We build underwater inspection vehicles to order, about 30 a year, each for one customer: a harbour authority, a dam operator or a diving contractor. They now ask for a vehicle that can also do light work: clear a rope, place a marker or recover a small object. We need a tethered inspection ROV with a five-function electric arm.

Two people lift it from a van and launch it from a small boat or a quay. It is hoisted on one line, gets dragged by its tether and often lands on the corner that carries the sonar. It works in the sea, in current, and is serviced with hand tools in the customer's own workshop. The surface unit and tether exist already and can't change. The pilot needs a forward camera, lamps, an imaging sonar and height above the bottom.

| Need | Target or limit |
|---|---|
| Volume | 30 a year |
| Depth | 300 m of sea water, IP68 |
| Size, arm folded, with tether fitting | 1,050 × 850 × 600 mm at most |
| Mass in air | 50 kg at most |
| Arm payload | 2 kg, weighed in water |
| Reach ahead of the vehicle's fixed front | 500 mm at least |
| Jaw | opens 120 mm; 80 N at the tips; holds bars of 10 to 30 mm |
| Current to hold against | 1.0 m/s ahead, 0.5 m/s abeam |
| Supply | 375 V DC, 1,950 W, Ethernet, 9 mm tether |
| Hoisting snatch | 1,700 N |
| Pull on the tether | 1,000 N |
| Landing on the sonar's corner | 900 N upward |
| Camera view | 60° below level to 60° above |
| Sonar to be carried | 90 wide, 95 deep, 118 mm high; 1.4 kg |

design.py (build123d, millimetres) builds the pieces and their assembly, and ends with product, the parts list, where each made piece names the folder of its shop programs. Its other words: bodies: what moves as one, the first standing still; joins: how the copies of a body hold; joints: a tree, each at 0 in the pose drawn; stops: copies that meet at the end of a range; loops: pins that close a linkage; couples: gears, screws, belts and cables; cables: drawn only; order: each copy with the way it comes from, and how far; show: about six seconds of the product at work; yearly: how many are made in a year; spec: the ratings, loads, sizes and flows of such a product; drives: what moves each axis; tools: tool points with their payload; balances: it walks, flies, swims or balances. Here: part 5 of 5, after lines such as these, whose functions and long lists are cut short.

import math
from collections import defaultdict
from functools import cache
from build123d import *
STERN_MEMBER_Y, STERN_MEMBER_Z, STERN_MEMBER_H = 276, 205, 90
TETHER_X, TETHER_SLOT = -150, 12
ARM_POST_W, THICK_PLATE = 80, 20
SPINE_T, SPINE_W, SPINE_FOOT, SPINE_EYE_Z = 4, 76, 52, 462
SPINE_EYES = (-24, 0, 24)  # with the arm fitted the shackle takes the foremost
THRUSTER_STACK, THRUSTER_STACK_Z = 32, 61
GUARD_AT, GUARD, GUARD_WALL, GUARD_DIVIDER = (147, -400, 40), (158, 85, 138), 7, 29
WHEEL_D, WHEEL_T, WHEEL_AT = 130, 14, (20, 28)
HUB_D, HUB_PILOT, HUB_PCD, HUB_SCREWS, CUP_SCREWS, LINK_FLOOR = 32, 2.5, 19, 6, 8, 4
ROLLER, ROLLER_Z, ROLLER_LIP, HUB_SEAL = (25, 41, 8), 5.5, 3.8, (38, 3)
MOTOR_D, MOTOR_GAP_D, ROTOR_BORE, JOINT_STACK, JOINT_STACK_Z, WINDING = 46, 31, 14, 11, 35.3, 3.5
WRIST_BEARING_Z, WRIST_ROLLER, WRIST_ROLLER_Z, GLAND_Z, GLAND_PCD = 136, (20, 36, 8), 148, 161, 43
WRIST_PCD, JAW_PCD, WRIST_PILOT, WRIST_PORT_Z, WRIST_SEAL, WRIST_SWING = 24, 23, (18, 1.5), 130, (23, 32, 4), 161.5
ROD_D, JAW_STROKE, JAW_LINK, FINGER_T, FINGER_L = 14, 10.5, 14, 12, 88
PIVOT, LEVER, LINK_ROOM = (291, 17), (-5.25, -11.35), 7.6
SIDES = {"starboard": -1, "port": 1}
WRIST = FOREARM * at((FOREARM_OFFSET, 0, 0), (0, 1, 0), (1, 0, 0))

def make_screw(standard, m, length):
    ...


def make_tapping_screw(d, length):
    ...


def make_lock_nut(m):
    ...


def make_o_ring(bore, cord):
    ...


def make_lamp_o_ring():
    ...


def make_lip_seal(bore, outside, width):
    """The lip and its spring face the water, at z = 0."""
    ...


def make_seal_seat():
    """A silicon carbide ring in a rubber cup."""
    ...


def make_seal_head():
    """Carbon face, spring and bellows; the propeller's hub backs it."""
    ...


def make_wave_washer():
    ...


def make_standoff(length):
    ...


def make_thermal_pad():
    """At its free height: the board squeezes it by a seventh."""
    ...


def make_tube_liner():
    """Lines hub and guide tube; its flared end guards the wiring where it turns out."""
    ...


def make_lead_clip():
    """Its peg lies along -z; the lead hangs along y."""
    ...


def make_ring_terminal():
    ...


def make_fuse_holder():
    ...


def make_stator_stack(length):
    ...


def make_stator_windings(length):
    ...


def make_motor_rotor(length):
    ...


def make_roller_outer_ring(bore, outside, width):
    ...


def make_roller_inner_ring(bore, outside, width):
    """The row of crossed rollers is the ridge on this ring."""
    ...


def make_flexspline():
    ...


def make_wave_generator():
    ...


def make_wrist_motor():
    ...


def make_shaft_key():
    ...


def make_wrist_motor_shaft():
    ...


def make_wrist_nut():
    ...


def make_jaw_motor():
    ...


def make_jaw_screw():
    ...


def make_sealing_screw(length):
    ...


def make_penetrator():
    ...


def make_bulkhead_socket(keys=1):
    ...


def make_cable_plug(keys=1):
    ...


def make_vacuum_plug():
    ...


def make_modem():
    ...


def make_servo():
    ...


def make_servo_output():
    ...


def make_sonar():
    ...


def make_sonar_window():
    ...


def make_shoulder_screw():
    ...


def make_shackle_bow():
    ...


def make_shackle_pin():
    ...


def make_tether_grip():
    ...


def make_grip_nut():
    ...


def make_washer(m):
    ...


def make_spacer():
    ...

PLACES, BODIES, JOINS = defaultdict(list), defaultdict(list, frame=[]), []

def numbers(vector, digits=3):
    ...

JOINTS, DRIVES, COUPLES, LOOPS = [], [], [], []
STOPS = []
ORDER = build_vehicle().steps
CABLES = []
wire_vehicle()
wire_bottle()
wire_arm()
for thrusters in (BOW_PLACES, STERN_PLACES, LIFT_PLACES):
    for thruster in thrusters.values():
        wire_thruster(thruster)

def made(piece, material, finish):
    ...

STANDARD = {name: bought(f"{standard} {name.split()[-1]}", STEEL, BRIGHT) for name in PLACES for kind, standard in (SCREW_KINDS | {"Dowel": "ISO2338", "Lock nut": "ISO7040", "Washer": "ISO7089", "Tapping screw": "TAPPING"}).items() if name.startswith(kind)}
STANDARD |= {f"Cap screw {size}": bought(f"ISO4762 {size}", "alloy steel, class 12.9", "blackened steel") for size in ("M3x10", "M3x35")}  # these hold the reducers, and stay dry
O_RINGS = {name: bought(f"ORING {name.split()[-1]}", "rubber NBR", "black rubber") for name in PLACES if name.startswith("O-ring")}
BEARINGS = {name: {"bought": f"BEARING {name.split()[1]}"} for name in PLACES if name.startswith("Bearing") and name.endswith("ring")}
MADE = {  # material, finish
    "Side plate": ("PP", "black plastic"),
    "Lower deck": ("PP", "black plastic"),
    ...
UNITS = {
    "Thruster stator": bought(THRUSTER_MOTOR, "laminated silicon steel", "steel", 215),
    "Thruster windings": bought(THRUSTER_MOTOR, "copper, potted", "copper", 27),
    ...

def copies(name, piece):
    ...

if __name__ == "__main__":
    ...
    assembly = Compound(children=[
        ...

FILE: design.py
        *copies("Flange screw M6x20", make_screw("ISO7380-2", 6, 20)),  # Flange screw M6x20
        *copies("Flange screw M6x25", make_screw("ISO7380-2", 6, 25)),  # Flange screw M6x25
        *copies("Flange screw M6x30", make_screw("ISO7380-2", 6, 30)),  # Flange screw M6x30
        *copies("Flange screw M6x35", make_screw("ISO7380-2", 6, 35)),  # Flange screw M6x35
        *copies("Flexspline", make_flexspline()),  # Flexspline
        *copies("Fuse holder", make_fuse_holder()),  # Fuse holder
        *copies("Grip nut", make_grip_nut()),  # Grip nut
        *copies("Hub seal", make_lip_seal(HUB_D, *HUB_SEAL)),  # Hub seal
        *copies("Jaw lead screw", make_jaw_screw()),  # Jaw lead screw
        *copies("Jaw motor", make_jaw_motor()),  # Jaw motor
        *copies("Joint rotor", make_motor_rotor(JOINT_STACK)),  # Joint rotor
        *copies("Joint stator", make_stator_stack(JOINT_STACK)),  # Joint stator
        *copies("Joint windings", make_stator_windings(JOINT_STACK)),  # Joint windings
        *copies("Lamp O-ring", make_lamp_o_ring()),  # Lamp O-ring
        *copies("Lead clip", make_lead_clip()),  # Lead clip
        *copies("Lock nut M6", make_lock_nut(6)),  # Lock nut M6
        *copies("Lock nut M8", make_lock_nut(8)),  # Lock nut M8
        *copies("Long sealing screw", make_sealing_screw(12)),  # Long sealing screw
        *copies("Low head screw M4x10", make_screw("DIN7984", 4, 10)),  # Low head screw M4x10
        *copies("O-ring 11.5x1.5", make_o_ring(11.5, 1.5)),  # O-ring 11.5x1.5
        *copies("O-ring 117x3.5", make_o_ring(117, 3.5)),  # O-ring 117x3.5
        *copies("O-ring 26x1.5", make_o_ring(26, 1.5)),  # O-ring 26x1.5
        *copies("O-ring 28x1.5", make_o_ring(28, 1.5)),  # O-ring 28x1.5
        *copies("O-ring 33.5x1.5", make_o_ring(33.5, 1.5)),  # O-ring 33.5x1.5
        *copies("O-ring 37.5x1.5", make_o_ring(37.5, 1.5)),  # O-ring 37.5x1.5
        *copies("O-ring 41x1.5", make_o_ring(41, 1.5)),  # O-ring 41x1.5
        *copies("O-ring 43.5x1.5", make_o_ring(43.5, 1.5)),  # O-ring 43.5x1.5
        *copies("O-ring 44.5x1.5", make_o_ring(44.5, 1.5)),  # O-ring 44.5x1.5
        *copies("O-ring 45.5x1.5", make_o_ring(45.5, 1.5)),  # O-ring 45.5x1.5
        *copies("O-ring 47.5x1.5", make_o_ring(47.5, 1.5)),  # O-ring 47.5x1.5
        *copies("O-ring 57.5x1.5", make_o_ring(57.5, 1.5)),  # O-ring 57.5x1.5
        *copies("Penetrator", make_penetrator()),  # Penetrator
        *copies("Ring terminal", make_ring_terminal()),  # Ring terminal
        *copies("Roller bearing inner ring", make_roller_inner_ring(*ROLLER)),  # Roller bearing inner ring
        *copies("Roller bearing outer ring", make_roller_outer_ring(*ROLLER)),  # Roller bearing outer ring
        *copies("Seal seat", make_seal_seat()),  # Seal seat
        *copies("Sealing screw", make_sealing_screw(6)),  # Sealing screw
        *copies("Servo", make_servo()),  # Servo
        *copies("Servo output", make_servo_output()),  # Servo output
        *copies("Shackle bow", make_shackle_bow()),  # Shackle bow
        *copies("Shackle pin", make_shackle_pin()),  # Shackle pin
        *copies("Shaft key", make_shaft_key()),  # Shaft key
        *copies("Shaft seal", make_seal_head()),  # Shaft seal
        *copies("Shoulder screw", make_shoulder_screw()),  # Shoulder screw
        *copies("Sonar", make_sonar()),  # Sonar
        *copies("Sonar window", make_sonar_window()),  # Sonar window
        *copies("Spacer", make_spacer()),  # Spacer
        *copies("Standoff 12", make_standoff(12)),  # Standoff 12
        *copies("Standoff 30", make_standoff(30)),  # Standoff 30
        *copies("Standoff 6", make_standoff(6)),  # Standoff 6
        *copies("Tapping screw 4x20", make_tapping_screw(4, 20)),  # Tapping screw 4x20
        *copies("Tether grip", make_tether_grip()),  # Tether grip
        *copies("Tether modem", make_modem()),  # Tether modem
        *copies("Tether plug", make_cable_plug(3)),  # Tether plug
        *copies("Tether socket", make_bulkhead_socket(3)),  # Tether socket
        *copies("Thermal pad", make_thermal_pad()),  # Thermal pad
        *copies("Thruster rotor", make_motor_rotor(THRUSTER_STACK)),  # Thruster rotor
        *copies("Thruster stator", make_stator_stack(THRUSTER_STACK)),  # Thruster stator
        *copies("Thruster windings", make_stator_windings(THRUSTER_STACK)),  # Thruster windings
        *copies("Tube liner", make_tube_liner()),  # Tube liner
        *copies("Vacuum plug", make_vacuum_plug()),  # Vacuum plug
        *copies("Washer M6", make_washer(6)),  # Washer M6
        *copies("Washer M8", make_washer(8)),  # Washer M8
        *copies("Wave generator", make_wave_generator()),  # Wave generator
        *copies("Wave washer", make_wave_washer()),  # Wave washer
        *copies("Wrist bearing inner ring", make_roller_inner_ring(*WRIST_ROLLER)),  # Wrist bearing inner ring
        *copies("Wrist bearing outer ring", make_roller_outer_ring(*WRIST_ROLLER)),  # Wrist bearing outer ring
        *copies("Wrist motor", make_wrist_motor()),  # Wrist motor
        *copies("Wrist motor shaft", make_wrist_motor_shaft()),  # Wrist motor shaft
        *copies("Wrist nut", make_wrist_nut()),  # Wrist nut
        *copies("Wrist seal", make_lip_seal(*WRIST_SEAL)),  # Wrist seal
    ])

THRUSTERS = [f"{side} {kind}" for kind in ("bow", "stern", "lift") for side in SIDES]


def running(turns):
    return {name: 360 * turns for name in THRUSTERS}


product = {
    "name": "Tethered inspection ROV with a five-function arm",
    "yearly": 30,
    "pieces": {
        **{piece: made(piece, *look) for piece, look in MADE.items()},
        **STANDARD, **O_RINGS, **BEARINGS, **UNITS,
    },
    "bodies": dict(BODIES),
    "joins": JOINS,  # screws in metal and in barrel nuts also get threadlocker, and the shackle's pin is wired
    "joints": sorted(JOINTS, key=lambda joint: ["frame", "turret", "upper arm", "forearm", "hand", "pushrod"].index(joint["on"])),
    "stops": STOPS,
    "loops": LOOPS,
    "couples": COUPLES,
    "drives": DRIVES,
    "tools": [{"on": "Palm-1", "at": numbers((WRIST * Pos(0, 0, PIVOT[0] + FINGER_L - 7)).position), "payload_kg": 2}],
    "balances": True,  # it swims: 0.2 kg light in sea water, its centre of buoyancy 66 over its centre of mass
    "cables": CABLES,
    "order": ORDER,
    "show": [
        {"move": {"shoulder": 30, "elbow": 25, "camera tilt": 35, **running(1)}, "seconds": 1},
        {"move": {"shoulder": 100, "elbow": -40, **running(2)}, "seconds": 1.2},
        {"move": {"slew": 35, "elbow": -120, "jaw": JAW_STROKE, **running(3)}, "seconds": 1.2},
        {"move": {"shoulder": 70, "elbow": -100, "wrist": 90, **running(4)}, "seconds": 1},
        {"move": {"jaw": 2}, "seconds": 0.7},
        {"move": {"slew": -35, "shoulder": 105, "wrist": 0, "camera tilt": -20, **running(6)}, "seconds": 1.4},
    ],
    "spec": {
        "grams": 44000,
        "volts": 375, "watts": 1950, "ip": 68,  # direct current, down the tether
        "loads": [{"on": "Shackle bow-1", "newtons": 1700, "way": [0, 0, 1], "at": [0, SPINE_EYES[0], SPINE_EYE_Z + 35]},  # hoisted with a snatch of four times its weight
                  {"on": "Tether grip-1", "newtons": 1000, "way": [0, 1, 0], "at": [TETHER_X, STERN_MEMBER_Y + THICK_PLATE, STERN_MEMBER_Z]},
                  {"on": "Fender wheel-1", "newtons": 900, "way": [0, 0, 1],  # set down on it with four times its share of the weight
                   "at": numbers(Vector(GUARD_AT) + (GUARD[0] / 2 + 2 + WHEEL_T / 2, WHEEL_AT[0], WHEEL_AT[1] - WHEEL_D / 2))}],
    },
}
